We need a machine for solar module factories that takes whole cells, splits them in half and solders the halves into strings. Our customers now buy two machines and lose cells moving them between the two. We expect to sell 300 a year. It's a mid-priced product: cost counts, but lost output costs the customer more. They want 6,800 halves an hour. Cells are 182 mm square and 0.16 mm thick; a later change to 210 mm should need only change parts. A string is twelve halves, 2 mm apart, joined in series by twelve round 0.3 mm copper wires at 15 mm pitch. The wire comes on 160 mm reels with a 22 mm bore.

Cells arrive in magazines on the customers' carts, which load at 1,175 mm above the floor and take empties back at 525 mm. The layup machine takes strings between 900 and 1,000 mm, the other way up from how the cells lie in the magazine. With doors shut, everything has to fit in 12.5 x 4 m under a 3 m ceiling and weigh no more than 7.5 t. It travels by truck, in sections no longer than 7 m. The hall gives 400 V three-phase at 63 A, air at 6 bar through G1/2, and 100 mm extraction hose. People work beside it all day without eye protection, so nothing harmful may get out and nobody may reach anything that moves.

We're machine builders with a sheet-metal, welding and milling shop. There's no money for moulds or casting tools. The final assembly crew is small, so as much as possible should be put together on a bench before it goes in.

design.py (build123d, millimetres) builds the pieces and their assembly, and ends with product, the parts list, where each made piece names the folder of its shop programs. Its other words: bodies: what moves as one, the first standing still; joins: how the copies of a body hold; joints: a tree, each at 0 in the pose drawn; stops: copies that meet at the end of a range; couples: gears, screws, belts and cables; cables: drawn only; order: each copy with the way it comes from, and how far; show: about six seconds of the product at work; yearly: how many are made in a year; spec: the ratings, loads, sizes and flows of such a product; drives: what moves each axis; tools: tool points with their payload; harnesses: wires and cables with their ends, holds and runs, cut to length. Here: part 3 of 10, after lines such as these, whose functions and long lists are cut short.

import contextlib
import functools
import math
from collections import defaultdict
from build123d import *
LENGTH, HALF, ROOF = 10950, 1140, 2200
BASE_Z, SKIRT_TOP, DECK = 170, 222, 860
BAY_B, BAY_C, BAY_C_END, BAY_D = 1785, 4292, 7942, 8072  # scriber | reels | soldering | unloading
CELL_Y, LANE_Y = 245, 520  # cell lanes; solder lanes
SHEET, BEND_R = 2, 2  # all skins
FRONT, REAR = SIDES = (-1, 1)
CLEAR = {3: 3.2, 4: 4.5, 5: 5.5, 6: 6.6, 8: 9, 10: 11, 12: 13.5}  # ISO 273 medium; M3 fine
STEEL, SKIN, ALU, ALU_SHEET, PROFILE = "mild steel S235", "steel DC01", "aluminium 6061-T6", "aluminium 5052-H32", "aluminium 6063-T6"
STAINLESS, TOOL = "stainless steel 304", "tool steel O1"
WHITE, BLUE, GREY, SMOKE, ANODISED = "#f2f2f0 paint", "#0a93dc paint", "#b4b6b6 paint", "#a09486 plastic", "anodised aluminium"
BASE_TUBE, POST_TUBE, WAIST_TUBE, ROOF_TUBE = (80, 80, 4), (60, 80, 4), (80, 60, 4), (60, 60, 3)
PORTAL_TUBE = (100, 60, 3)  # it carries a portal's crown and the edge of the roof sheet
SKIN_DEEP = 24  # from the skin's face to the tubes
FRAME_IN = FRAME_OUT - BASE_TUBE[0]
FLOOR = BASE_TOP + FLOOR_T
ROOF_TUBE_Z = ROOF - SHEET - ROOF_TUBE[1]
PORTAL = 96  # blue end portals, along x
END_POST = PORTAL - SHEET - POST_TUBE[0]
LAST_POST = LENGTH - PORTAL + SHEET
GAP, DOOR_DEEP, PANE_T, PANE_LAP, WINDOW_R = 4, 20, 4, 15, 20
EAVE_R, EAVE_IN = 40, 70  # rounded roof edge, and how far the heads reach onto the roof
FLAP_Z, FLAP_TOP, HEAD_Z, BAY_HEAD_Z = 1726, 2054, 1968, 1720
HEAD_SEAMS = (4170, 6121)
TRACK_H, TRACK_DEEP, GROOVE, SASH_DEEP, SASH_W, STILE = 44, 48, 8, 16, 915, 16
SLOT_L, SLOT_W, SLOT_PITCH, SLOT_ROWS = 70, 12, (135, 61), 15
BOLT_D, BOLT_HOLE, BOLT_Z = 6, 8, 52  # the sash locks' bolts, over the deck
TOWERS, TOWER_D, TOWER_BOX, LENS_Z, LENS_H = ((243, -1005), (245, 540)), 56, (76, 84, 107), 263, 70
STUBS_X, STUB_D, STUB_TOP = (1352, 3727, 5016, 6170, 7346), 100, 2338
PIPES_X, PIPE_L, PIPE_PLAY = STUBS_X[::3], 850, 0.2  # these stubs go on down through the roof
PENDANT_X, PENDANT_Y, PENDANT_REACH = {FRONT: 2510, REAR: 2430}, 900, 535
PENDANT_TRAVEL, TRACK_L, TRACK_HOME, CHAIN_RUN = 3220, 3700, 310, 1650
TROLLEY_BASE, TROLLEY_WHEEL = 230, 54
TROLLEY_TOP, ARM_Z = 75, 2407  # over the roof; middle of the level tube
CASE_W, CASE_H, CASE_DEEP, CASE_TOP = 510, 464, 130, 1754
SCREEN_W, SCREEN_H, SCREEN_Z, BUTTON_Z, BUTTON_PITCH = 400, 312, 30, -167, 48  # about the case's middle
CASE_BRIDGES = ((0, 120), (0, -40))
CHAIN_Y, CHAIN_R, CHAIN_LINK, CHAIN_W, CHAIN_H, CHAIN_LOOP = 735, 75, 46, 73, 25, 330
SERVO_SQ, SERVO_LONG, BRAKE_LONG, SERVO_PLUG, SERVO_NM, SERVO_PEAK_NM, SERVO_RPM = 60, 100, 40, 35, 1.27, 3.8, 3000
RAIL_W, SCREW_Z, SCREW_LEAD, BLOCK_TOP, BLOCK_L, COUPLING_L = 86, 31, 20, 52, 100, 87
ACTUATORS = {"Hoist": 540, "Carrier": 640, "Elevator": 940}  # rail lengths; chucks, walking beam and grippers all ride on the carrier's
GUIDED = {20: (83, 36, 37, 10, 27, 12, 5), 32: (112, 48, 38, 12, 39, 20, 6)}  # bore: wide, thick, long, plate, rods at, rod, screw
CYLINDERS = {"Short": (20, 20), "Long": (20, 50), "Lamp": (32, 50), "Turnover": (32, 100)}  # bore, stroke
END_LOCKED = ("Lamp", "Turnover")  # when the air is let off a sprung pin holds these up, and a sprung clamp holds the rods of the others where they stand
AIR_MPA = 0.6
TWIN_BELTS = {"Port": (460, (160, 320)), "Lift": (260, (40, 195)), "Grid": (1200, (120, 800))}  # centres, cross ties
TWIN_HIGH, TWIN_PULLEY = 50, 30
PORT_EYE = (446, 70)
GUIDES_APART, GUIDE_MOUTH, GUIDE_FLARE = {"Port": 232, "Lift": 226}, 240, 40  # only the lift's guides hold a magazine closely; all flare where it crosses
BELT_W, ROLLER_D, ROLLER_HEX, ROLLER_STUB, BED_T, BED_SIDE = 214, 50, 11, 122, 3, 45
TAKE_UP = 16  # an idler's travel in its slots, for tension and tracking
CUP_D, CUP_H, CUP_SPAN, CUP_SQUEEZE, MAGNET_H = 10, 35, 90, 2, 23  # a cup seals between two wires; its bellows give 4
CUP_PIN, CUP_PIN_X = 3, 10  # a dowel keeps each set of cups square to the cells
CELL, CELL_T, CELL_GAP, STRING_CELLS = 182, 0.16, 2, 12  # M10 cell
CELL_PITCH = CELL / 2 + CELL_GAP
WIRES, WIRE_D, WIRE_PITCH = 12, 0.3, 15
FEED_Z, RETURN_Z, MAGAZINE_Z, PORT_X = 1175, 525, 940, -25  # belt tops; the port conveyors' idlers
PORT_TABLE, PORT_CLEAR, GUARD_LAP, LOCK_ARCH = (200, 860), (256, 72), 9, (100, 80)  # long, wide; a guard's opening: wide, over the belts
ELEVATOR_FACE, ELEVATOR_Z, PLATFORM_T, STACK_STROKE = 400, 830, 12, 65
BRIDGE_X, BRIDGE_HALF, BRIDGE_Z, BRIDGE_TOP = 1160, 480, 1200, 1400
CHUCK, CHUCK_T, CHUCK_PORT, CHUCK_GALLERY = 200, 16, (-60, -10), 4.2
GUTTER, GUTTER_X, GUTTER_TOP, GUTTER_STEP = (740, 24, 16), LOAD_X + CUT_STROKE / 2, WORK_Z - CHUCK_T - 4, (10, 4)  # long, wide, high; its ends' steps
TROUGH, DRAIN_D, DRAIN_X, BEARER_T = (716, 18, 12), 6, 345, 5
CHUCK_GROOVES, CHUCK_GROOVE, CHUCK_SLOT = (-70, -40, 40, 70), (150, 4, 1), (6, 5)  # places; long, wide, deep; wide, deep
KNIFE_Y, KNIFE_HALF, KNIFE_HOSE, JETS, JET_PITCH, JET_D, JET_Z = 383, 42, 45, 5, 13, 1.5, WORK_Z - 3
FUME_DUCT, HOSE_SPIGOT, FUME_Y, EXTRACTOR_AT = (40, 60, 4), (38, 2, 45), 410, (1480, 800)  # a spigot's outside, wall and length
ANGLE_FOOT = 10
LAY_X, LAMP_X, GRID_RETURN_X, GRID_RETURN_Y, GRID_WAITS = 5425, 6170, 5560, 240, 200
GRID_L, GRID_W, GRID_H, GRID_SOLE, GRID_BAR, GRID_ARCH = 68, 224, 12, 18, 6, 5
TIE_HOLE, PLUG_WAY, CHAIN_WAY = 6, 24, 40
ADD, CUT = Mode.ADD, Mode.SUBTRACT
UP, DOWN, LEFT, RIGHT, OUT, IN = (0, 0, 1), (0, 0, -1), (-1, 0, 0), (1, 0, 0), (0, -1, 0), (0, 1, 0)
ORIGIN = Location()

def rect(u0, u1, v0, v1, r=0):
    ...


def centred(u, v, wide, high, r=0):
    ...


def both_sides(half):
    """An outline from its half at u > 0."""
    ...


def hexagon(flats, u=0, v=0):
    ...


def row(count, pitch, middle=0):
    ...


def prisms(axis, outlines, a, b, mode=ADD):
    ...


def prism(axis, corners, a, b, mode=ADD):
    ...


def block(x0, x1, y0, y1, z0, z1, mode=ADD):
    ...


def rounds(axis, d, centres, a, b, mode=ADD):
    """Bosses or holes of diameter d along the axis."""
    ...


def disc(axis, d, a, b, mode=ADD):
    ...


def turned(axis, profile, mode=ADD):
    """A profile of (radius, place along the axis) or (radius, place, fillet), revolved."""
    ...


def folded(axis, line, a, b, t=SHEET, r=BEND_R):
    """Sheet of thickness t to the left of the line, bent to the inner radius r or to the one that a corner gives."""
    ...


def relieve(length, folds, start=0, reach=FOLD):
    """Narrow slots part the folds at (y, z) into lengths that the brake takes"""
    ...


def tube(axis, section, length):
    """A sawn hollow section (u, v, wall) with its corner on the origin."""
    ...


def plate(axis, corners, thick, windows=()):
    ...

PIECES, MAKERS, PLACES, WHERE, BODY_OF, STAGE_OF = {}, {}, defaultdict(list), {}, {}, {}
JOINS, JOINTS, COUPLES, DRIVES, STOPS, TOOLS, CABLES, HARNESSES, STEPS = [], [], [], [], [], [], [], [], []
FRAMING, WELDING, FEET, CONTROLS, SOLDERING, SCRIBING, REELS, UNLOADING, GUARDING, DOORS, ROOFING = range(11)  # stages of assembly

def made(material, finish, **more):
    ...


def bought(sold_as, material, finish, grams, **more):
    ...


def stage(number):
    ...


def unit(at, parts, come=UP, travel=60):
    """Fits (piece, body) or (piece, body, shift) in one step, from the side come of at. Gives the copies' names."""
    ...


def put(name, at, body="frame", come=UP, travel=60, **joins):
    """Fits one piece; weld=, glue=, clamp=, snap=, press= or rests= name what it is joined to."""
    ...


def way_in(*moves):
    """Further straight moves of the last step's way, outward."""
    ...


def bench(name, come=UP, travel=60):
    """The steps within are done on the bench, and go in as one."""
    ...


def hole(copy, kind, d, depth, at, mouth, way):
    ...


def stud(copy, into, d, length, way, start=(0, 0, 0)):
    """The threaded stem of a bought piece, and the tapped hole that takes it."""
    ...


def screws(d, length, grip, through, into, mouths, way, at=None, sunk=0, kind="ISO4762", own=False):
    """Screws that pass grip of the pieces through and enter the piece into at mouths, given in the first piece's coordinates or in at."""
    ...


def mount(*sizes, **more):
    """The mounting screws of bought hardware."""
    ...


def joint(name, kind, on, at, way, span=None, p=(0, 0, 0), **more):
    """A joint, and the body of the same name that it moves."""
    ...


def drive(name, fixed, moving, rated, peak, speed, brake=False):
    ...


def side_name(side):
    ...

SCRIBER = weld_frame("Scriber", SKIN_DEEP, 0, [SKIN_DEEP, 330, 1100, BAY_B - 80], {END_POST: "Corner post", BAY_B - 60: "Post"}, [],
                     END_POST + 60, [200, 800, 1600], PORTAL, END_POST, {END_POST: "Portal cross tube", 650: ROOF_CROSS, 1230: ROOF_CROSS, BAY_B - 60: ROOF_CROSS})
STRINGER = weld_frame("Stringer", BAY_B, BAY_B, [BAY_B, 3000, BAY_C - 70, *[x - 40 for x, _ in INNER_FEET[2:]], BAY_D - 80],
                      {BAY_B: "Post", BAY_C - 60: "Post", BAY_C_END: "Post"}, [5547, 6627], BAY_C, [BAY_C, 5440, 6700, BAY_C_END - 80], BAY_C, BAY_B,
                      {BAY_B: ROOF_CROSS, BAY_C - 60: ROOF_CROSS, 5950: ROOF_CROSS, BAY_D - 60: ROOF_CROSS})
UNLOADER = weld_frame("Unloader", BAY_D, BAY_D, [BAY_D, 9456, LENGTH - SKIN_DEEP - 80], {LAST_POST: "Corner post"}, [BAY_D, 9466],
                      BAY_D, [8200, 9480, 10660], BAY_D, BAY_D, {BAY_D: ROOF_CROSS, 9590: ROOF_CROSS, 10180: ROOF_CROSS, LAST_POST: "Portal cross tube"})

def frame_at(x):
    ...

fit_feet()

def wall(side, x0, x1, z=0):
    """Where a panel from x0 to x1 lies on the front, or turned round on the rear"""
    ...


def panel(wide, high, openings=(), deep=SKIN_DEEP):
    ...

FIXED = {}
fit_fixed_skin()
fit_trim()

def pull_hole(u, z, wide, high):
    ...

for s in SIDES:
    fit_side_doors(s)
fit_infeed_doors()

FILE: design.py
# ---------------------------------------------------------------- Sliding windows of the solder bay

WINDOW_W, WINDOW_H, JAMB_W = BAY_C_END - BAY_C, HEAD_Z - DECK, 16
SASH_H = WINDOW_H - 2 * (TRACK_H - GROOVE)
HEAD_GROOVE, TRACK_SCREW_Y, LINTEL = 2 * GROOVE + 2, 37.5, (80, 40, 6)  # an unlocked sash lifts out of its bottom groove
TRACK_GROOVES, SASH_TRAVEL = (4, 26), (WINDOW_W - JAMB_W) / 2 - JAMB_W - SASH_W
SASH_LIGHTS = row(2, SASH_W / 2 - STILE / 2, SASH_W / 2)
BOLT_WAYS = [(SASH_TRAVEL / 2, z) for z in row(2, SASH_H - 2 * (BOLT_Z - TRACK_H + GROOVE))]  # about a sash's middle; two sashes' holes meet only when both are shut


def track(groove, floor):
    """floor is the metal under the inner chamber, which takes the screws."""
    with BuildPart() as part:
        prism("X", rect(0, TRACK_DEEP, 0, TRACK_H, 1), 0, WINDOW_W)
        prisms("X", [rect(v, v + SASH_DEEP + 1, TRACK_H - groove, TRACK_H) for v in TRACK_GROOVES] + [rect(3, 17, 3, TRACK_H - groove - 3, 1), rect(30, TRACK_DEEP - 3, floor, TRACK_H - groove - 3, 1)], 0, WINDOW_W, CUT)
    return part.part


@made(PROFILE, ANODISED)
def make_sash_track():
    return track(GROOVE, 3)


@made(PROFILE, ANODISED)
def make_sash_head_track():
    return track(HEAD_GROOVE, 9)


@made(STEEL, WHITE)
def make_window_lintel():  # an angle between the posts, stitch welded to the heads
    wide, high, thick = LINTEL
    return plate("X", [(0, 0), (wide, 0), (wide, thick), (thick, thick), (thick, high), (0, high)], WINDOW_W)


@made(ALU, ANODISED)
def make_window_jamb():
    return plate("Z", rect(-JAMB_W / 2, JAMB_W / 2, 0, TRACK_DEEP), WINDOW_H - 2 * TRACK_H)


@made(ALU_SHEET, ANODISED)
def make_sash():
    with BuildPart() as part:
        add(panel(SASH_W, SASH_H, [centred(u, SASH_H / 2, (SASH_W - 3 * STILE) / 2, SASH_H - 50, 2) for u in SASH_LIGHTS], SASH_DEEP))
        rounds("Y", BOLT_HOLE, [(SASH_W / 2 + u, SASH_H / 2 + z) for u, z in BOLT_WAYS], 0, SHEET, CUT)
    return part.part


@made("PC", SMOKE)
def make_slotted_pane():  # about its middle; the pull sits at -x
    pull = 48 - SASH_W / 2
    slots = [centred(u, z, SLOT_L, SLOT_W, SLOT_W / 2) for light in SASH_LIGHTS for u in row(3, SLOT_PITCH[0], light - SASH_W / 2) for z in row(SLOT_ROWS, SLOT_PITCH[1]) if abs(z) > 50 or u > pull + 80]
    return plate("Y", centred(0, 0, SASH_W - 10, SASH_H - 10, 3), PANE_T, slots + [pull_hole(pull, 0, 60, 94)] + [centred(u - 2, z, BOLT_HOLE + 5, BOLT_HOLE + 2, 4) for u, z in BOLT_WAYS])


def fit_windows(s):
    at, travel, middle = wall(s, BAY_C, BAY_C_END, DECK), SASH_TRAVEL, Pos(SASH_W / 2, 0, SASH_H / 2)
    posts = [STRINGER["post"][BAY_C - 60, s], STRINGER["post"][BAY_C_END, s]][::-s]
    stage(WELDING)
    lintel = put("Window lintel", at * Pos(0, SKIN_DEEP, WINDOW_H), come=IN, travel=100, weld=posts + [FIXED["Solder bay head", x, s] for x in HEAD_SEAMS])
    stage(DOORS)
    with bench(f"{side_name(s)} window", (0, s, 0), 80):
        bottom = put("Sash track", at)
        uprights = [put("Window jamb", at * Pos(u, 0, TRACK_H)) for u in row(3, (WINDOW_W - JAMB_W) / 2, WINDOW_W / 2)]
        for k, (u, groove, way) in enumerate(((JAMB_W, 0, 1), (JAMB_W + travel, 1, -1), ((WINDOW_W + JAMB_W) / 2, 1, 1), (WINDOW_W - JAMB_W - SASH_W, 0, -1))):
            name = f"{side_name(s)} sash {k + 1}"
            with bench(name):
                sash = put("Sash", at * Pos(u, TRACK_GROOVES[groove] + 0.5, TRACK_H - GROOVE) * middle * Rot(0, 90 - 90 * way, 0) * middle.inverse(), name)
                glass = put("Slotted pane", WHERE[sash] * middle * Pos(0, SHEET, 0), name, IN, 10, glue=sash)
                put("Sash pull", WHERE[glass] * Pos(48 - SASH_W / 2, 0, 0) * Rot(0, 90, 0), name, OUT, 20, snap=glass)
            joint(name, "slide", "frame", WHERE[sash], RIGHT, [0, travel], (SASH_W / 2, SASH_DEEP / 2, SASH_H * (way < 0)), lifts_off=True)
            shut, opened = uprights[k // 2:k // 2 + 2][::way]
            STOPS.extend([{"joint": name, "at": 0, "between": [sash, shut]}, {"joint": name, "at": travel, "between": [sash, opened]}])
        top = put("Sash head track", at * Pos(WINDOW_W, 0, WINDOW_H) * Rot(0, 180, 0), come=DOWN)
        for upright in uprights:
            screws(5, 50, TRACK_H - 6, bottom, upright, [(0, 23.5, 0)], UP, at=WHERE[upright], sunk=6)
            screws(5, 50, TRACK_H - 6, top, upright, [(0, 23.5, WINDOW_H - 2 * TRACK_H)], DOWN, at=WHERE[upright], sunk=6)
    screws(5, 10, 3, bottom, STRINGER["deck"], [(u, TRACK_SCREW_Y, 0) for apart in (1940, 3300) for u in row(2, apart, WINDOW_W / 2)], DOWN, sunk=TRACK_H - GROOVE - 3, kind="ISO7380")
    way_in((0, 0, 20), (0, -s * 100, 0))
    screws(5, 20, LINTEL[2], lintel, top, [(u, TRACK_SCREW_Y, WINDOW_H) for u in row(4, 900, WINDOW_W / 2)], DOWN, at=at)
    way_in((0, -s * 100, 0))
    for jamb, post, way in zip(uprights[::2], posts, (-1, 1)):
        screws(5, 10, 5, jamb, post, [(way * JAMB_W / 2, 40, (WINDOW_H - 2 * TRACK_H) / 2 + way * 300)], (way, 0, 0), sunk=JAMB_W - 5, kind="ISO7380")


for s in SIDES:
    fit_windows(s)


# ---------------------------------------------------------------- Roof, towers and pendants

ROOF_HALF = HALF - EAVE_IN - 1
ROOF_SHEETS = {"Scriber roof": (PORTAL, BAY_B), "Reel bay roof": (BAY_B, BAY_C - 30), "Robot bay roof": (BAY_C - 30, 5980), "Solder bay roof": (5980, BAY_D), "Unloader roof": (BAY_D, LENGTH - PORTAL)}


def stub_places(x):
    """Each lane has a pipe of its own over lasers and lamps; one stub draws the warm air from each of the other bays."""
    return [s * LANE_Y for s in (SIDES if x in PIPES_X else [FRONT])]


def roof_sheet(name):
    x0, x1 = ROOF_SHEETS[name]
    with BuildPart() as part:
        block(1, x1 - x0 - 1, -ROOF_HALF, ROOF_HALF, 0, SHEET)
        for x in (x for x in STUBS_X if x0 < x < x1):
            rounds("Z", STUB_D + PIPE_PLAY if x in PIPES_X else STUB_D - 2 * SHEET, [(x - x0, y) for y in stub_places(x)], 0, SHEET, CUT)
    return part.part


@made(SKIN, WHITE)
def make_scriber_roof():
    return roof_sheet("Scriber roof")


@made(SKIN, WHITE)
def make_reel_bay_roof():
    return roof_sheet("Reel bay roof")


@made(SKIN, WHITE)
def make_robot_bay_roof():
    return roof_sheet("Robot bay roof")


@made(SKIN, WHITE)
def make_solder_bay_roof():
    return roof_sheet("Solder bay roof")


@made(SKIN, WHITE)
def make_unloader_roof():
    return roof_sheet("Unloader roof")


@made(STEEL, WHITE)
def make_exhaust_stub():
    with BuildPart() as part:
        disc("Z", STUB_D, 0, STUB_TOP - ROOF)
        disc("Z", STUB_D - 2 * SHEET, 0, STUB_TOP - ROOF, CUT)
    return part.part


@made(STEEL, WHITE)
def make_exhaust_pipe():  # it draws the fume from just over lasers and lamps
    with BuildPart() as part:
        disc("Z", STUB_D, -PIPE_L, STUB_TOP - ROOF)
        disc("Z", STUB_D - 2 * SHEET, -PIPE_L, STUB_TOP - ROOF, CUT)
    return part.part


TOWER = "light tower 56 mm, 3 segments and buzzer, on a terminal box, LED 24 V"


@bought(TOWER, "PC", "#dcdcda plastic", 520)
def make_tower_body():
    with BuildPart() as part:
        prism("Z", centred(0, 0, *TOWER_BOX[:2], 3), 0, TOWER_BOX[2])
        turned("Z", [(0, TOWER_BOX[2]), (TOWER_D / 2 - 1, TOWER_BOX[2]), (TOWER_D / 2 - 1, 198), (TOWER_D / 2, 199), (TOWER_D / 2, LENS_Z), (0, LENS_Z)])
        disc("Z", 20, LENS_Z, LENS_Z + 3 * LENS_H)
        for k in range(4):  # rings between the lenses, and the cap
            disc("Z", TOWER_D, LENS_Z + k * LENS_H - 2, LENS_Z + k * LENS_H + 3)
    return part.part


def tower_lens():
    with BuildPart() as part:
        disc("Z", TOWER_D, 3, LENS_H - 2)
        disc("Z", TOWER_D - 5, 3, LENS_H - 2, CUT)
    return part.part


@bought(TOWER, "PC", "#f5a100 plastic", 40)
def make_amber_lens():
    return tower_lens()


@bought(TOWER, "PC", "#12ad2b plastic", 40)
def make_green_lens():
    return tower_lens()


@bought(TOWER, "PC", "#c4161c plastic", 40)
def make_red_lens():
    return tower_lens()


TROLLEY, SUPPORT_ARM = "V-wheel track 120 x 3700 with four-wheel carriage and end stops, with screws", "support arm system 60 with swivel base, coupling and control case 510 x 464"


@bought(TROLLEY, "aluminium and steel", "aluminium", 12000)
def make_pendant_track():
    with BuildPart() as part:
        prism("X", both_sides([(50, 0), (50, 6), (57, 6), (60, 9), (57, 12), (20, 12), (20, 5)]), 0, TRACK_L)
        ends = row(2, PENDANT_TRAVEL + TROLLEY_BASE + TROLLEY_WHEEL + 20, TRACK_HOME + PENDANT_TRAVEL / 2)
        prisms("Z", [centred(x, s * 70, 20, 60, 2) for x in ends for s in SIDES], 0, 20)  # the wheels run against these
    return part.part


@bought(TROLLEY, "aluminium", "aluminium", 3400)
def make_pendant_trolley():
    with BuildPart() as part:
        prism("Z", centred(0, 0, 300, 240, 6), TROLLEY_TOP - 14, TROLLEY_TOP)
        prisms("Z", [centred(0, s * 100, 120, 36) for s in SIDES], 18, TROLLEY_TOP - 14)  # lubricator blocks
    return part.part


@bought(TROLLEY, "steel", "blackened steel", 1200)
def make_trolley_wheels():
    with BuildPart() as part:
        wheels = [(x, y) for x in row(2, TROLLEY_BASE) for y in row(2, 174.2)]
        rounds("Z", TROLLEY_WHEEL, wheels, 3, 22)
        rounds("Z", 44, wheels, 22, TROLLEY_TOP - 14)
    return part.part


def drag_chain(wide, thick, inside, r, loop, fixed, link):
    """Origin under the moving end; the loop reaches so far toward -x, and the fixed end lies toward +x."""
    high, half, bar = 2 * r + thick, inside[0] / 2, (thick - inside[1]) / 2
    with BuildPart() as part:
        folded("Y", [(0, high), (-loop, high), (-loop, 0), (fixed, 0)], -wide / 2, wide / 2, thick, r - thick / 2)
        with BuildPart(mode=CUT):
            folded("Y", [(0, high - bar), (bar - loop, high - bar), (bar - loop, bar), (fixed, bar)], -half, half, inside[1], r - inside[1] / 2)
        prisms("Z", [centred(x, 0, link / 2, inside[0]) for x in range(fixed - 60 - link, r + thick - loop, -link)], 0, high, CUT)  # between the cross bars
        block(fixed - 60, fixed, -half, half, bar, thick, CUT)  # end bracket
    return part.part


@bought("drag chain 17 x 57 inside, R 75, travel 3300, with screws", "PA6-GF30", "black plastic", 1700)
def make_pendant_chain():
    return drag_chain(CHAIN_W, CHAIN_H, (57, 17), CHAIN_R, CHAIN_LOOP, CHAIN_RUN, CHAIN_LINK)


def chain_driver(s):
    """On the trolley's end face; the chain's end and its cables lie on the shelf."""
    reach, shelf = PENDANT_Y - CHAIN_Y, 2 * CHAIN_R + 4 - TROLLEY_TOP
    with BuildPart() as part:
        prism("X", [(-s * y, *z) for y, *z in ((40, -14), (reach + 40, -14), (reach + 40, shelf - 12), (reach - 40, shelf - 12), (reach - 70, 30), (40, 30, 5))], -3, 0)
        folded("Y", [(36, shelf), (-3, shelf), (-3, 30)], -s * reach - 40, -s * reach + 40, 3, 3)
    return part.part


@made(STAINLESS, "stainless steel")
def make_front_chain_driver():
    return chain_driver(FRONT)


@made(STAINLESS, "stainless steel")
def make_rear_chain_driver():
    return chain_driver(REAR)


@bought("open cable grommet 40, bore 32", "rubber EPDM", "black rubber", 8)
def make_roof_grommet():
    with BuildPart() as part:
        r = CHAIN_WAY / 2
        turned("Z", [(16, 3), (r + 4, 3, 2), (r + 4, 0), (r, 0), (r, -SHEET), (r + 0.7, -SHEET), (r - 1, -6), (16, -6)])
    return part.part


@bought(SUPPORT_ARM, "aluminium", WHITE, 1800)
def make_arm_base():
    with BuildPart() as part:
        turned("Z", [(24, 0), (72, 0), (72, 10), (54, 12), (54, 30), (64, 36), (64, 58, 4), (24, 58)])
    return part.part


@bought(SUPPORT_ARM, "aluminium and steel", WHITE, 7500)
def make_support_arm():
    with BuildPart() as part:  # origin on the trolley; it reaches to -y
        level, foot, far = ARM_Z - ROOF - TROLLEY_TOP, CASE_TOP + 62 - ROOF - TROLLEY_TOP, -PENDANT_REACH
        for y, way in ((0, -1), (far, 1)):  # cast elbows
            prism("X", [(y - way * 40, level - 73.9), (y - way * 40, level + 42, 78), (y + way * 75, level + 42), (y + way * 75, level - 42), (y + way * 40, level - 42, 8), (y + way * 40, level - 73.9)], -38, 38)
        fillet([e for e in part.edges() if abs(abs(e.center().X) - 38) < 0.01], 6)
        prism("Y", centred(0, level, 62, 70, 10), far + 70, -70)
        prism("Z", centred(0, far, 66, 66, 12), foot + 0.1, level - 70)
        disc("Z", 47.8, 10, level - 70)
        rounds("Z", 47.8, [(0, far)], foot - 50, foot + 1)
        prism("X", [(40, level - 16), (40, level + 16), (far - 16, level + 16, 66), (far - 16, foot + 1), (far + 16, foot + 1), (far + 16, level - 16, 34)], -16, 16, CUT)  # cable way, open behind
        rounds("Z", 38, [(0, far)], foot - 50, foot + 2, CUT)
        block(-15, 15, 30, 60, level - 19, level - 16)  # tongue for the cable tie
    return part.part


@bought(SUPPORT_ARM, "aluminium", WHITE, 7000)
def make_pendant_case():
    with BuildPart() as part:  # about its middle, open to -y
        half, top = CASE_DEEP / 2, CASE_H / 2
        prism("Y", centred(0, 0, CASE_W, CASE_H, 8), -half, half)
        chamfer(part.faces().sort_by(Axis.Y)[0].edges(), 3)
        prism("Y", centred(0, 0, CASE_W - 20, CASE_H - 20, 4), 16 - half, half - 3, CUT)
        prism("Y", [(s * u, z) for s in SIDES for u, z in [(190, -198), (212, -176), (212, 176), (212, 188), (202, 188), (202, 198)][::s]], -half, 16 - half, CUT)
        prism("Y", centred(0, 0, 440, 414, 4), -half, 7 - half, CUT)
        turned("Z", [(0, top), (64, top), (64, top + 18), (62, top + 19), (64, top + 20), (64, top + 42), (46, top + 62), (0, top + 62)])  # coupling
        disc("Z", 48, top - 12, top + 62, CUT)
        for x, z in CASE_BRIDGES:  # tie bridges on the back wall
            block(x - 12, x + 12, half - 10, half - 3, z - 5, z + 5)
            block(x - 8, x + 8, half - 7, half - 3, z - 5, z + 5, CUT)
        for s in SIDES:  # bow handles
            prism("Y", [(s * CASE_W / 2, -158), (s * (CASE_W / 2 + 62), -158, 14), (s * (CASE_W / 2 + 62), 158, 14), (s * CASE_W / 2, 158), (s * CASE_W / 2, 140), (s * (CASE_W / 2 + 44), 140, 4),
                        (s * (CASE_W / 2 + 44), -140, 4), (s * CASE_W / 2, -140)], -48, -30)
    return part.part


@bought("clamping lever 63, stud M8", "zinc", "black plastic", 70)
def make_coupling_lever():
    with BuildPart() as part:
        disc("X", 8, 0, 12)
        disc("X", 20, -26, 0)
        prism("Y", [(-26, 0), (-12, 0), (-34, 40), (-62, 52, 3), (-62, 42, 3), (-42, 32)], -6, 6)
    return part.part


BUTTONS = ("Selector switch", "Selector switch", "Green button", "Red button", "Green button", "White button", "Black button")
BUTTONS_X, STOP_X = row(len(BUTTONS), BUTTON_PITCH, -32), 172

@made(ALU_SHEET, WHITE)
def make_pendant_plate():
    with BuildPart() as part:
        prism("Y", centred(0, 0, 436, 410, 3), 0, 3)
        prism("Y", centred(0, SCREEN_Z, SCREEN_W - 27, SCREEN_H - 27, 2), 0, 3, CUT)
        rounds("Y", 22.3, [(x, BUTTON_Z) for x in (*BUTTONS_X, STOP_X)], 0, 3, CUT)  # IEC 60947-5-1
    return part.part


@bought("touch monitor 19 inch with front flange, 24 V 30 W, with screws", "glass and steel", "#08080a plastic", 4200)
def make_touch_screen():
    with BuildPart() as part:
        prism("Y", centred(0, 0, SCREEN_W, SCREEN_H, 5), -3, 0)
        prism("Y", centred(0, 0, SCREEN_W - 28, SCREEN_H - 28, 2), 0, 50)
    return part.part


def push_button(knob=False):
    with BuildPart() as part:
        turned("Y", [(0, -13), (11.5, -13, 1.5), (11.5, -10), (14.5, -10, 2), (14.5, 0), (11.15, 0), (11.15, 45), (0, 45)])
        if knob:
            prism("Y", centred(0, 0, 7, 26, 2), -27, -10)
    return part.part


@bought("selector switch 22 mm, two positions, 1 NO, with clamp collar", "PA6", "black plastic", 45)
def make_selector_switch():
    return push_button(True)


@bought("push button 22 mm, green, 1 NO, with clamp collar", "PA6", "#0c9a62 plastic", 40)
def make_green_button():
    return push_button()


@bought("push button 22 mm, red, 1 NC, with clamp collar", "PA6", "#c4161c plastic", 40)
def make_red_button():
    return push_button()


@bought("push button 22 mm, white, 1 NO, with clamp collar", "PA6", "white plastic", 40)
def make_white_button():
    return push_button()


@bought("push button 22 mm, black, 1 NO, with clamp collar", "PA6", "black plastic", 40)
def make_black_button():
    return push_button()


STOP_BUTTON = "emergency stop 22 mm, mushroom 36, 2 NC, with clamp collar, and a shroud on the pendants"


@bought(STOP_BUTTON, "PA6", "#c4161c plastic", 60)
def make_stop_button():
    with BuildPart() as part:
        turned("Y", [(0, -38), (18, -36, 4), (18, -24), (11.15, -20), (11.15, 45), (0, 45)])
    return part.part


@bought(STOP_BUTTON, "PA6", "#e8bc10 plastic", 30)
def make_stop_shroud():
    with BuildPart() as part:
        turned("Y", [(11.15, 0), (36, 0), (40, -38), (37, -38), (33, -4), (11.15, -4)])
        block(-45, 45, -40, -6, -45, 8, CUT)
    return part.part


def fit_roof():
    stage(WELDING)
    bearers = {(name, s): put(name, Pos(x0 + 60, s * PENDANT_Y - 30, ROOF_TUBE_Z), weld=[STRINGER["roof"][x0], STRINGER["roof"][x1]])
               for name, x0, x1 in (("Reel bay bearer", BAY_B, BAY_C - 60), ("Robot bay bearer", BAY_C - 60, 5950)) for s in SIDES}
    stage(ROOFING)
    sheets = {}
    for name, (x0, x1) in ROOF_SHEETS.items():
        with bench(name.lower()):
            sheets[name] = put(name, Pos(x0, 0, ROOF - SHEET))
            for x, y in [(x, y) for x in STUBS_X if x0 < x < x1 for y in stub_places(x)]:
                if x in PIPES_X:
                    put("Exhaust pipe", Pos(x, y, ROOF), come=DOWN, travel=STUB_TOP - ROOF + 10, weld=sheets[name])
                else:
                    put("Exhaust stub", Pos(x, y, ROOF), weld=sheets[name])
        for s in SIDES:
            screws(6, 12, SHEET, sheets[name], frame_at(x0)["top"][s], [(u, s * (ROOF_HALF - 14), 0) for u in (300, x1 - x0 - 300)], DOWN, kind="ISO7380")
    for name, portal in (("Scriber roof", SCRIBER["roof"][END_POST]), ("Unloader roof", UNLOADER["roof"][LAST_POST])):
        screws(6, 12, SHEET, sheets[name], portal, [(PORTAL_TUBE[0] - 20, y, PORTAL_TUBE[1]) for y in row(3, 800, FRAME_IN)], DOWN, at=WHERE[portal], kind="ISO7380")
    for x, y in TOWERS:
        body, *_ = unit(Pos(x, y, ROOF), [("Tower body", "frame")] + [(f"{colour} lens", "frame", Pos(0, 0, LENS_Z + k * LENS_H)) for k, colour in enumerate(("Amber", "Green", "Red"))])
        mount(4, 16, 10, body, sheets["Scriber roof"], [(s * 32, s * 22, 0) for s in SIDES], DOWN, sunk=TOWER_BOX[2] - 10)
        hole(sheets["Scriber roof"], "clear", PLUG_WAY, SHEET, WHERE[body], (0, 0, 0), DOWN)
    for s in SIDES:
        slide, swing, turn = (f"{side_name(s)} pendant {what}" for what in ("slide", "swing", "turn"))
        at, there = Pos(PENDANT_X[s] - TRACK_HOME, s * PENDANT_Y, ROOF), Pos(TRACK_HOME, 0, 0)
        rail, trolley, wheels = unit(at, [("Pendant track", "frame"), ("Pendant trolley", slide, there), ("Trolley wheels", slide, there)])
        for bay, places in (("Reel bay", range(70, 2000, 400)), ("Robot bay", range(2470, 3700, 400))):
            mount(6, 16, 5 + SHEET, [rail, sheets[f"{bay} roof"]], bearers[f"{bay} bearer", s], [(u, 0, -SHEET) for u in places], DOWN)
        joint(slide, "slide", "frame", at * there, RIGHT, [0, PENDANT_TRAVEL])
        STOPS.extend({"joint": slide, "at": end, "between": [wheels, rail]} for end in (0, PENDANT_TRAVEL))
        chain = put("Pendant chain", Pos(PENDANT_X[s] - 154, s * CHAIN_Y, ROOF))
        mount(5, 10, 4, chain, sheets["Reel bay roof"], [(CHAIN_RUN - 20, y, 0) for y in row(2, 40)], DOWN)
        mouth = (PENDANT_X[s] + CHAIN_RUN - 70, s * CHAIN_Y, ROOF)
        hole(sheets["Reel bay roof"], "clear", CHAIN_WAY, SHEET, ORIGIN, mouth, DOWN)
        put("Roof grommet", Pos(*mouth), snap=sheets["Reel bay roof"])
        driver = put(f"{side_name(s).capitalize()} chain driver", at * there * Pos(-150, 0, TROLLEY_TOP), slide)
        screws(5, 10, 3, driver, trolley, [(-150, -s * y, TROLLEY_TOP - 7) for y in (55, 100)], RIGHT, at=at * there, kind="ISO7380")
        at = at * there * Pos(0, 0, TROLLEY_TOP) * Rot(0, 0, 90 + 90 * s)
        hung = Pos(0, -PENDANT_REACH, CASE_TOP - CASE_H / 2 - ROOF - TROLLEY_TOP)
        base, _, case = unit(at, [("Arm base", slide), ("Support arm", swing), ("Pendant case", turn, hung)])
        mount(8, 20, 10, base, trolley, [(x, y, 0) for x in row(2, 90) for y in row(2, 90)], DOWN)
        joint(swing, "hinge", slide, at, UP, [-25, 25])
        joint(turn, "hinge", swing, at * hung, UP, [-45, 45], (0, 0, CASE_H / 2 + 30))
        stud(put("Coupling lever", at * hung * Pos(0, 0, CASE_H / 2 + 31) * Rot(0, 0, 25) * Pos(-64, 0, 0), turn, LEFT, 20), case, 8, 12, RIGHT)
        face = at * hung * Pos(0, 4 - CASE_DEEP / 2, 0)
        front = put("Pendant plate", face, turn, OUT)
        screws(5, 10, 3, front, case, [(x, 3, z) for x in row(2, 422) for z in row(2, 396)], IN, kind="ISO7380")
        screen = put("Touch screen", face * Pos(0, 0, SCREEN_Z), turn, OUT)
        mount(4, 6, 1, screen, front, [(x, 0, z) for x in row(2, SCREEN_W - 12) for z in row(2, SCREEN_H - 12)], IN, sunk=2, kind="ISO7380")
        for name, x in zip(BUTTONS, BUTTONS_X):
            put(name, face * Pos(x, 0, BUTTON_Z), turn, OUT, clamp=front)
        JOINS.append([unit(face * Pos(STOP_X, 0, BUTTON_Z), [("Stop button", turn), ("Stop shroud", turn)], OUT)[0], front, "clamp"])


@made(STEEL, WHITE)
def make_reel_bay_bearer():  # under the pendant's track
    return tube("X", ROOF_TUBE, BAY_C - BAY_B - 120)


@made(STEEL, WHITE)
def make_robot_bay_bearer():
    return tube("X", ROOF_TUBE, 5950 - BAY_C)


fit_roof()


# ---------------------------------------------------------------- Drives that several stations share


def servo_case(x, z, long):
    """A 60 mm servo whose flange lies at x and whose body runs on to +x."""
    h, c = SERVO_SQ / 2, 4
    prism("X", both_sides([(h - c, z - h), (h, z - h + c), (h, z + h - c), (h - c, z + h)]), x, x + long - 17)
    rounds("X", 11, [(u, z + v) for u in row(2, 49.5) for v in row(2, 49.5)], x + 7.5, x + long, CUT)
    rounds("X", 8.5, [(u, z + v) for u in row(2, 49.5) for v in row(2, 49.5)], x + 7.5, x + 12.5)  # screw heads
    prism("X", centred(0, z, 56, 56, 6), x + long - 17, x + long)  # encoder
    prism("Y", centred(x + long - SERVO_PLUG, z, 32, 18), h, h + 9)  # one plug for motor, brake and encoder


def actuator_rail(length):
    with BuildPart() as part:  # it lies on z = 0 from x = 0; the motor is at the far end
        half, flange = RAIL_W / 2, length + COUPLING_L
        prism("X", both_sides([(half, 0), (half, 36, 1), (29, 36), (29, 10)]), 0, length)
        prisms("Z", [rect(-20, 0, -half, half), rect(length, flange - 10, -half, half)], 0, 48)
        block(flange - 10, flange, -31, 31, 0, 2 * SCREW_Z)
        block(length + 25, flange - 10, -26, 26, 6, 48, CUT)
        rounds("X", 10.1, [(0, SCREW_Z)], -14, flange, CUT)
        rounds("X", 40, [(0, SCREW_Z)], flange - 10, flange, CUT)
    return part.part


def actuator_block():
    with BuildPart() as part:
        block(-38, 38, -28.9, 28.9, 11, BLOCK_TOP)
        block(-BLOCK_L / 2, BLOCK_L / 2, -28, 28, 11, 46)  # ball returns and wipers
        rounds("X", 15.1, [(0, SCREW_Z)], -BLOCK_L / 2, BLOCK_L / 2, CUT)
    return part.part


def actuator_screw(length):
    with BuildPart() as part:  # with its coupling and the motor's shaft
        turned("X", [(0, -12), (5, -12), (5, 0.1), (7.5, 0.1), (7.5, length - 0.1), (5, length - 0.1), (5, length + 34), (16, length + 34), (16, length + 74), (7, length + 74), (7, length + COUPLING_L + 70), (0, length + COUPLING_L + 70)])
    return part.part


def actuator_motor(brake=False):
    with BuildPart() as part:
        servo_case(0, 0, SERVO_LONG + BRAKE_LONG * brake)
        disc("X", 14.2, 0, 75, CUT)
    return part.part


def actuator_name(kind):
    return f"ball screw actuator 86, lead 20, rail {ACTUATORS[kind]}, with AC servo motor 60 flange, 0.4 kW, 3000 rpm" + (", brake" if kind in ("Hoist", "Elevator") else "")


@bought(actuator_name("Hoist"), "steel", "blackened steel", 5900)
def make_hoist_rail():
    return actuator_rail(ACTUATORS["Hoist"])


@bought(actuator_name("Hoist"), "steel", "ground steel", 1100)
def make_hoist_nut_block():
    return actuator_block()


@bought(actuator_name("Hoist"), "steel", "ground steel", 840)
def make_hoist_ball_screw():
    return actuator_screw(ACTUATORS["Hoist"])


@bought(actuator_name("Hoist"), "aluminium and steel", "black paint", 1700)
def make_hoist_servo():
    return actuator_motor(brake=True)


@bought(actuator_name("Carrier"), "steel", "blackened steel", 6900)
def make_carrier_rail():
    return actuator_rail(ACTUATORS["Carrier"])


@bought(actuator_name("Carrier"), "steel", "ground steel", 1100)
def make_carrier_nut_block():
    return actuator_block()


@bought(actuator_name("Carrier"), "steel", "ground steel", 990)
def make_carrier_ball_screw():
    return actuator_screw(ACTUATORS["Carrier"])


@bought(actuator_name("Carrier"), "aluminium and steel", "black paint", 1130)
def make_carrier_servo():
    return actuator_motor()


@bought(actuator_name("Elevator"), "steel", "blackened steel", 9900)
def make_elevator_rail():
    return actuator_rail(ACTUATORS["Elevator"])


@bought(actuator_name("Elevator"), "steel", "ground steel", 1100)
def make_elevator_nut_block():
    return actuator_block()


@bought(actuator_name("Elevator"), "steel", "ground steel", 1410)
def make_elevator_ball_screw():
    return actuator_screw(ACTUATORS["Elevator"])


@bought(actuator_name("Elevator"), "aluminium and steel", "black paint", 1700)
def make_elevator_servo():
    return actuator_motor(brake=True)


def fit_actuator(name, kind, at, base, place, span, **more):
    """Screws an actuator to base, with its block at place along the rail. Gives the block, and the middle of its top."""
    on, screw, axis = BODY_OF[base], f"{name} screw", Pos(0, 0, SCREW_Z)
    rail, nut, spindle, motor = unit(at, [(f"{kind} rail", on), (f"{kind} nut block", name, Pos(place, 0, 0)), (f"{kind} ball screw", screw, axis), (f"{kind} servo", on, axis * Pos(ACTUATORS[kind] + COUPLING_L, 0, 0))], UP, 24)
    mount(6, 14, 4, rail, base, [(x, y, 0) for x in row(ACTUATORS[kind] // 200 + 1, 180, ACTUATORS[kind] / 2) for y in row(2, 42)], DOWN, sunk=6)
    joint(name, "slide", on, at, RIGHT, span, (place, 0, SCREW_Z), **more)
    joint(screw, "hinge", on, at * axis, LEFT)
    COUPLES.append({"follows": screw, "drive": name, "ratio": 360 / SCREW_LEAD, "between": [spindle, nut], "unit": True})
    newtons = 0.9 * 2000 * math.pi / SCREW_LEAD
    drive(name, motor, spindle, int(SERVO_NM * newtons), int(SERVO_PEAK_NM * newtons), SERVO_RPM * SCREW_LEAD / 60, "brake" in actuator_name(kind))
    return nut, at * Pos(place, 0, BLOCK_TOP)


BLOCK_HOLES = [(-23, -20, 0), (23, 20, 0), (-23, 20, 0), (23, -20, 0)]


def cylinder_body(kind):
    bore, stroke = CYLINDERS[kind]
    wide, thick, long, plate_t, apart, rod, _ = GUIDED[bore]
    with BuildPart() as part:  # origin on the tool plate's face, drawn in; it pushes to -z, and is screwed on toward -x
        low, top = plate_t + 6, plate_t + 6 + long + stroke
        prism("Z", centred(0, 0, thick, wide, 2), low, top)
        prisms("Z", [centred(0, s * wide / 2, 5, 8) for s in SIDES], low, top, CUT)  # grooves for reed switches
        rounds("Z", rod + 0.1, [(0, -apart), (0, apart)], low, top, CUT)
        disc("Z", bore / 2 + 0.1, low, top - 8, CUT)
        prism("X", centred(0, top - 18 if kind in END_LOCKED else low + 18, 22, 28, 2), thick / 2, thick / 2 + 10)  # lock
    return part.part


def cylinder_slide(kind):
    bore, stroke = CYLINDERS[kind]
    wide, thick, long, plate_t, apart, rod, _ = GUIDED[bore]
    with BuildPart() as part:
        prism("Z", centred(0, 0, thick - 4, wide - 2, 2), 0, plate_t)
        rounds("Z", rod, [(0, -apart), (0, apart)], plate_t, plate_t + long + stroke)
        disc("Z", bore / 2, plate_t, plate_t + long + stroke - 3)
    return part.part


def cylinder_name(kind):
    return "guided air cylinder {} x {}, ball bushes, two reed switches, {}, with screws".format(*CYLINDERS[kind], "end lock" if kind in END_LOCKED else "spring-applied rod lock 200 N")


@bought(cylinder_name("Short"), "aluminium", "aluminium", 450)
def make_short_cylinder():
    return cylinder_body("Short")


@bought(cylinder_name("Short"), "steel", "nickel", 250)
def make_short_cylinder_slide():
    return cylinder_slide("Short")


@bought(cylinder_name("Long"), "aluminium", "aluminium", 630)
def make_long_cylinder():
    return cylinder_body("Long")


@bought(cylinder_name("Long"), "steel", "nickel", 320)
def make_long_cylinder_slide():
    return cylinder_slide("Long")


@bought(cylinder_name("Lamp"), "aluminium", "aluminium", 1150)
def make_lamp_cylinder():
    return cylinder_body("Lamp")


@bought(cylinder_name("Lamp"), "steel", "nickel", 800)
def make_lamp_cylinder_slide():
    return cylinder_slide("Lamp")


@bought(cylinder_name("Turnover"), "aluminium", "aluminium", 1700)
def make_turnover_cylinder():
    return cylinder_body("Turnover")


@bought(cylinder_name("Turnover"), "steel", "nickel", 1100)
def make_turnover_cylinder_slide():
    return cylinder_slide("Turnover")


def fit_cylinder(name, kind, at, support, out=0, count=1):
    """count cylinders work the joint; 0 for the second of a pair. Gives the slide."""
    bore, stroke = CYLINDERS[kind]
    wide, thick, long, plate_t, apart, rod, d = GUIDED[bore]
    body, slide = unit(at, [(f"{kind} cylinder", BODY_OF[support]), (f"{kind} cylinder slide", name, Pos(0, 0, -out))], RIGHT, 15)
    mount(d, 5 * (thick // 5 + 1), thick - 6, body, support, [(-thick / 2, y, z) for y in row(2, apart - 1) for z in row(2, long + stroke - 20, plate_t + 6 + (long + stroke) / 2)], LEFT, sunk=6)
    if count:
        joint(name, "slide", BODY_OF[support], at, DOWN, [-out, stroke - out], (0, 0, plate_t + 20))
        push = count * AIR_MPA * math.pi * bore ** 2 / 4
        drive(name, body, slide, int(0.75 * push), int(push), 200, True)
    return slide


def fit_tool(name, slide, grip, length, shift=ORIGIN, sunk=0, come=DOWN, travel=10):
    """Screws a piece to a guided cylinder's plate."""
    big = slide.startswith(("Lamp", "Turnover"))
    tool = put(name, WHERE[slide] * shift, BODY_OF[slide], come, travel)
    screws(6 if big else 5, length, grip, tool, slide, [(s * 14, s * 48, 0) if big else (s * 9, s * 35, 0) for s in SIDES], UP, at=WHERE[slide], sunk=sunk)
    return tool


def belt_loop(length, z, d, thick, y0, y1):
    prism("Y", centred(length / 2, z, length + d + 2 * thick, d + 2 * thick, d / 2 + thick), y0, y1)
    prism("Y", centred(length / 2, z, length + d, d, d / 2), y0, y1, CUT)


TWIN_AXIS = -1.5 - TWIN_PULLEY / 2


def twin_frame(kind):
    length, ties = TWIN_BELTS[kind]
    with BuildPart() as part:  # the belts' top is z = 0; the idlers are at x = 0
        for s in SIDES:
            prism("Y", rect(-17, length + 17, -TWIN_HIGH, 6, 5), *sorted((s * 113, s * 125)))
            block(18, length - 18, *sorted((s * 87, s * 113)), -29, -1.6)
            rounds("Y", TWIN_PULLEY, [(0, TWIN_AXIS)], *sorted((s * 87, s * 113)))
        prisms("Z", [centred(x, 0, 30, 226) for x in ties], -TWIN_HIGH, -38)
        block(length - 75, length + 14, -113, 113, -TWIN_HIGH, -44)
        prism("Y", rect(length - 42, length + 14, -44, -4, 4), -55, 55)  # gear motor
        rounds("Y", 10.1, [(length, TWIN_AXIS)], -125, 125, CUT)
        if kind in GUIDES_APART:
            half, mouth = GUIDES_APART[kind] / 2, GUIDE_MOUTH / 2
            side = [(mouth, -17), (half, GUIDE_FLARE - 17)] + [(half, length + 17 - GUIDE_FLARE), (mouth, length + 17)] * (kind == "Port")
            prism("Z", [(x, y) for y, x in both_sides(side)], -1.6, 6, CUT)
        if kind == "Port":  # a nose plate and a cover between the belts keep fingers from the pulleys
            block(-20, -17, -125, 125, -TWIN_HIGH + 5, -4)
            block(-20, length - 45, -87, 87, -6, -4)
            prism("Z", centred(*PORT_EYE, 12, 16), -44, -4)  # the eye looks up, and stops a magazine between the light curtain and the elevator
            rounds("Z", 8, [PORT_EYE], -4.5, -4, CUT)
        if kind == "Lift":  # the magazine runs against this
            block(length / 2 + CELL / 2 + 2.6, length, -30, 30, -4, 16)
        if kind == "Grid":  # the grids queue against this, where the robot takes the first
            block(ties[0] - 15, GRID_WAITS - GRID_L / 2, -30, 30, -38, GRID_H - 2)
    return part.part


def twin_shaft():
    with BuildPart() as part:
        disc("Y", 10, -124, 124)
        for y in (-112.9, 87):
            disc("Y", TWIN_PULLEY, y, y + 25.9)
    return part.part


def twin_belts(kind):
    with BuildPart() as part:
        for y in (-112.8, 87.8):
            belt_loop(TWIN_BELTS[kind][0], TWIN_AXIS, TWIN_PULLEY, 1.5, y, y + 25)
    return part.part


def twin_name(kind):
    extra = {"Port": ", flared guides, nip guards, photo-eye", "Lift": ", flared guides, end stop with proximity switch", "Grid": ", PTFE-aramid belts for 250 C on lagged pulleys, end stop with proximity switch"}[kind]
    return f"twin-belt conveyor 226 x {TWIN_BELTS[kind][0]} with gear motor 24 V 25 W{extra} and screws"


@bought(twin_name("Port"), "aluminium", "aluminium", 3600)
def make_port_conveyor():
    return twin_frame("Port")


@bought(twin_name("Port"), "steel", "steel", 260)
def make_port_conveyor_shaft():
    return twin_shaft()


@bought(twin_name("Port"), "rubber PU", "#1f8f72 plastic", 90)
def make_port_conveyor_belts():
    return twin_belts("Port")


@bought(twin_name("Lift"), "aluminium", "aluminium", 2600)
def make_lift_conveyor():
    return twin_frame("Lift")


@bought(twin_name("Lift"), "steel", "steel", 260)
def make_lift_conveyor_shaft():
    return twin_shaft()


@bought(twin_name("Lift"), "rubber PU", "#1f8f72 plastic", 55)
def make_lift_conveyor_belts():
    return twin_belts("Lift")


@bought(twin_name("Grid"), "aluminium", "aluminium", 7200)
def make_grid_conveyor():
    return twin_frame("Grid")


@bought(twin_name("Grid"), "steel", "steel", 260)
def make_grid_conveyor_shaft():
    return twin_shaft()


@bought(twin_name("Grid"), "PTFE", "#8a6a48 plastic", 340)
def make_grid_conveyor_belts():
    return twin_belts("Grid")


def fit_twin_conveyor(name, kind, at, bases):
    length, ties = TWIN_BELTS[kind]
    on, axis = BODY_OF[bases[0]], Pos(length, 0, TWIN_AXIS)
    frame, shaft, belts = unit(at, [(f"{kind} conveyor", on), (f"{kind} conveyor shaft", name, axis), (f"{kind} conveyor belts", on)], UP, 50)
    for x, base in zip(ties, bases):
        mount(6, 20, 12, frame, base, [(x, y, -TWIN_HIGH) for y in row(2, 140)], DOWN)
    joint(name, "hinge", on, at * axis, IN)
    drive(name, frame, shaft, 1, 2, 760)
    return belts


MOTOR_ROLLER, IDLE_ROLLER = "motor roller 50 x 216 with built-in controller, 24 V 50 W, hexagon stub 11 and tapped end M6", "conveyor roller 50 x 216, ball bearings, axle tapped M6"


def roller_axle(wide, d=14):
    with BuildPart() as part:
        disc("Y", d, -wide / 2, wide / 2)
        disc("Y", d + 14, 15 - wide / 2, wide / 2 - 15)
    return part.part


def roller_shell(wide, outside, d=14):
    with BuildPart() as part:
        disc("Y", outside, 0.5 - wide / 2, wide / 2 - 0.5)
        disc("Y", d + 0.1, -wide / 2, wide / 2, CUT)
        disc("Y", d + 15, 14.9 - wide / 2, wide / 2 - 14.9, CUT)
    return part.part


@bought(MOTOR_ROLLER, "steel", "steel", 800)
def make_motor_roller_stator():
    with BuildPart() as part:  # the cable leaves through a hexagon stub, which takes the torque
        add(roller_axle(BELT_W + 2))
        prism("Y", [(z, x) for x, z in hexagon(ROLLER_HEX)], 0, ROLLER_STUB)
        prism("Y", hexagon(18), BED_HALF, BED_HALF + 6)  # nut
    return part.part


@bought(MOTOR_ROLLER, "steel", "zinc steel", 500)
def make_motor_roller_shell():
    return roller_shell(BELT_W + 2, ROLLER_D)


@bought(IDLE_ROLLER, "steel", "steel", 260)
def make_idle_roller_axle():
    return roller_axle(BELT_W + 2)


@bought(IDLE_ROLLER, "steel", "zinc steel", 450)
def make_idle_roller_shell():
    return roller_shell(BELT_W + 2, ROLLER_D)


BED_HALF = BELT_W / 2 + 1 + BED_T


def belt_bed(x0, x1, top, legs):
    """A folded channel with legs; the belt's top is z = 0 and the idler is at x = 0."""
    length, foot = x1 - x0, DECK - top
    with BuildPart() as part:
        folded("X", [(BED_HALF, -BED_SIDE), (BED_HALF, -1.1), (-BED_HALF, -1.1), (-BED_HALF, -BED_SIDE)], 28, length - 28, BED_T, BED_T)
        relieve(length, [(s * BED_HALF, -1.1) for s in SIDES], reach=2 * BED_T)
        for y in (-BED_HALF, BED_HALF - BED_T):  # lugs for the rollers
            prism("Y", rect(-20, length + 20, -BED_SIDE, -10, 5), y, y + BED_T)
        prism("Y", centred(0, -1 - ROLLER_D / 2, TAKE_UP + CLEAR[6] + 0.2, CLEAR[6] + 0.2, CLEAR[6] / 2 + 0.1), -BED_HALF, BED_HALF, CUT)
        prism("Y", centred(length, -1, ROLLER_HEX + 0.2, ROLLER_D + 13), BED_HALF - BED_T, BED_HALF, CUT)  # fork for the motor's stub
        for x in legs:
            folded("X", [(BED_HALF - BED_T, -BED_SIDE), (BED_HALF - BED_T, foot), (BED_HALF + 25, foot)], x - x0 - 40, x - x0 + 40, BED_T, BED_T)
            folded("X", [(-BED_HALF - 25, foot), (BED_T - BED_HALF, foot), (BED_T - BED_HALF, -BED_SIDE)], x - x0 - 40, x - x0 + 40, BED_T, BED_T)
    return part.part


def flat_belt(x0, x1, *_):
    with BuildPart() as part:
        belt_loop(x1 - x0, -1 - ROLLER_D / 2, ROLLER_D, 1, -BELT_W / 2 - 0.5, BELT_W / 2 + 0.5)
    return part.part


def fit_conveyor(name, kind, y, x0, x1, top, legs, way, work=None, lift=30):
    """A flat belt, built on the bench. work is (piece, x) for what lies on it."""
    at, rollers = Pos(x0, y, top), []
    with bench(name, UP, lift):
        bed = put(f"{kind} bed", at)
        if kind == "Cell":
            dryer = put("Dryer plate", at * Pos(600, 0, -1.1 - BED_T), come=DOWN)
            mount(4, 8, 5.2, dryer, bed, [(x, v, 0) for x in row(2, 470) for v in row(2, 140)], UP)
        for x, fixed, shell, body in ((x1 - x0, "Motor roller stator", "Motor roller shell", name), (0, "Idle roller axle", "Idle roller shell", f"{name} idler")):
            axis = at * Pos(x, 0, -1 - ROLLER_D / 2)
            rollers.append(unit(axis, [(fixed, "frame"), (shell, body)], UP, 50))
            for s in SIDES[:1] if x else SIDES:
                screws(6, 12, BED_T, bed, rollers[-1][0], [(0, s * (BED_HALF - BED_T), 0)], (0, -s, 0), at=axis, kind="ISO7380")
            joint(body, "hinge", "frame", axis, IN)
        belt = put(f"{kind} belt", at, come="wound")  # finger spliced on the bed
        if work:
            put(work[0], Pos(work[1], y, top), rests=belt)
    way_in(*way)
    for x in legs:
        screws(6, 12, BED_T, bed, frame_at(x)["deck"], [(x - x0, s * (BED_HALF + 14), DECK - top) for s in SIDES], DOWN, kind="ISO7380")
    COUPLES.append({"follows": f"{name} idler", "drive": name, "between": [rollers[1][1], rollers[0][1]], "belt": belt})
    drive(name, *rollers[0], 2, 4, 1150)


def trestle(long, wide, high):
    """A folded stand, with its top on z = 0."""
    with BuildPart() as part:
        folded("Y", [(long / 2, -high), (long / 2, 0), (-long / 2, 0), (-long / 2, -high)], -wide / 2, wide / 2, 3, 3)
    return part.part


def cylinder_angle(high, foot):
    with BuildPart() as part:  # on a nut block; a guided cylinder stands against it, and its hoses are tied to the foot
        prism("Z", foot, 0, ANGLE_FOOT)
        block(-32, -18, -29, 29, ANGLE_FOOT, high)
    return part.part


ANGLE_HOLES = [(-8, -20, 0), (23, 20, 0)]


def cup_carrier(bars):
    with BuildPart() as cup:
        turned("Z", [(0, -12), (3.5, -12), (3.5, -25), (CUP_D / 2, -28), (2.5, -31), (CUP_D / 2, -CUP_H), (CUP_D / 2 - 1, -CUP_H), (1.5, -32), (0, -32)])
    with BuildPart() as part:  # origin on its seat
        prisms("Z", [centred(x, 0, 12, CUP_SPAN + 14, 5) for x in row(bars, CELL_PITCH)], -13, -5)
        prism("Z", centred(0, 0, (bars - 1) * CELL_PITCH + 12, 12), -13, -5)
        with GridLocations(CELL_PITCH, CUP_SPAN, bars, 2):
            add(cup.part)
        prism("Z", centred(0, 0, 28, 12, 3), -13, 0)  # seat, with an O-ring round the screw
        rounds("Z", CUP_PIN - 0.02, [(CUP_PIN_X, 0)], 0, 4)
        prism("Z", hexagon(10), -17, -13)  # the hollow screw turns in the bar
        disc("Z", 6, 0, 8)
        disc("Z", 2.5, -9, 8, CUT)
    return part.part


@bought("vacuum cross bar with two silicone bellows cups 10 at 90, dowel and hollow screw M6, 5 N", "aluminium and silicone", "#e6d9c8 plastic", 32)
def make_cup_bar():
    return cup_carrier(1)


@bought("vacuum spider with four silicone bellows cups 10 at 90 x 93, dowel and hollow screw M6, 10 N", "aluminium and silicone", "#e6d9c8 plastic", 80)
def make_cup_spider():
    return cup_carrier(2)


@bought("holding electromagnet 24 x 23, stud M5, 24 V 3 W, 50 N", "steel", "nickel", 60)
def make_grid_magnet():
    with BuildPart() as part:
        turned("Z", [(0, -MAGNET_H), (5, -MAGNET_H), (5, 1 - MAGNET_H), (10, 1 - MAGNET_H), (10, -MAGNET_H), (12, -MAGNET_H), (12, 0), (2.5, 0), (2.5, 7), (0, 7)])
    return part.part


def fit_cups(name, holder, places):
    for copy in unit(WHERE[holder], [(name, BODY_OF[holder], at) for at in places], DOWN, 10):
        stud(copy, holder, 6, 8, UP)
        hole(holder, "clear", CUP_PIN, 8, WHERE[copy], (CUP_PIN_X, 0, 0), UP)


def fit_magnets(holder, x, z):
    for copy in unit(WHERE[holder], [("Grid magnet", BODY_OF[holder], Pos(x, s * 103, z)) for s in SIDES], DOWN, 10):
        stud(copy, holder, 5, 7, UP)


SILICON = "#16265c plastic"


@bought("solar cell M10, 182 x 182", "silicon", SILICON, 12, prop=True)
def make_whole_cell():
    return plate("Z", centred(0, 0, CELL, CELL, 8), CELL_T)


@bought("string of twelve half cells on twelve wires", "silicon and copper", SILICON, 90, prop=True)
def make_cell_string():
    with BuildPart() as part:  # the wires' runs under the cells are left out
        prisms("Z", [centred(x, 0, CELL / 2, CELL) for x in row(STRING_CELLS, CELL_PITCH)], 0, CELL_T)
        prisms("Z", [centred(0, y, STRING_CELLS * CELL_PITCH, WIRE_D) for y in row(WIRES, WIRE_PITCH)], CELL_T, CELL_T + WIRE_D)
    return part.part


# ---------------------------------------------------------------- Scriber: magazines, walking beam, carriers and lasers

PLATFORM_Z = MAGAZINE_Z - TWIN_HIGH - PLATFORM_T
KNEE_X, KNEE_T, KNEE_ROOT = ELEVATOR_FACE + BLOCK_TOP, 16, 3
JET_H = JET_Z - PLATFORM_Z - PLATFORM_T
KNIFE_BORES = [(8.8, KNIFE_HALF + 31, (-KNIFE_HALF, 0, JET_H), RIGHT), *[(JET_D, 7, (x, 10, JET_H), OUT) for x in row(JETS, JET_PITCH)]]
CHUCK_BORES = [(3, 9, (CHUCK_PORT[0], y, -CHUCK_GROOVE[2]), DOWN) for y in CHUCK_GROOVES]
GUTTER_DRAIN = (DRAIN_X, -GUTTER[1] / 2, DRAIN_D / 2 - TROUGH[2] + 0.5)
GUTTER_BORES = [(DRAIN_D, 5, GUTTER_DRAIN, IN)]
PEDESTAL_SADDLE = GUTTER_TOP - GUTTER[2] - 2 - DECK - BLOCK_TOP
SHROUD_TOP = BRIDGE_Z - FUME_DUCT[1]


def port_table(high):
    """Its top lies on z = 0; the legs are at its ends, and the long edges are folded down."""
    (long, wide), t = PORT_TABLE, 3
    with BuildPart() as part:
        folded("X", [(wide / 2, -high), (wide / 2, 0), (-wide / 2, 0), (-wide / 2, -high)], 2 * t - long / 2, long / 2 - 2 * t, t, t)
        folded("Y", [(long / 2, -45), (long / 2, 0), (-long / 2, 0), (-long / 2, -45)], 2 * t - wide / 2, wide / 2 - 2 * t, t, t)
    return part.part


@made(STEEL, WHITE)
def make_feed_trestle():
    return port_table(FEED_Z - TWIN_HIGH - DECK)


@made(STEEL, "black paint")
def make_return_trestle():
    return port_table(RETURN_Z - TWIN_HIGH - FLOOR)


PORT_TABLE_X = PORT_X + sum(TWIN_BELTS["Port"][1]) / 2
PORT_GUARD_X = PORT_TABLE_X - PORT_TABLE[0] / 2
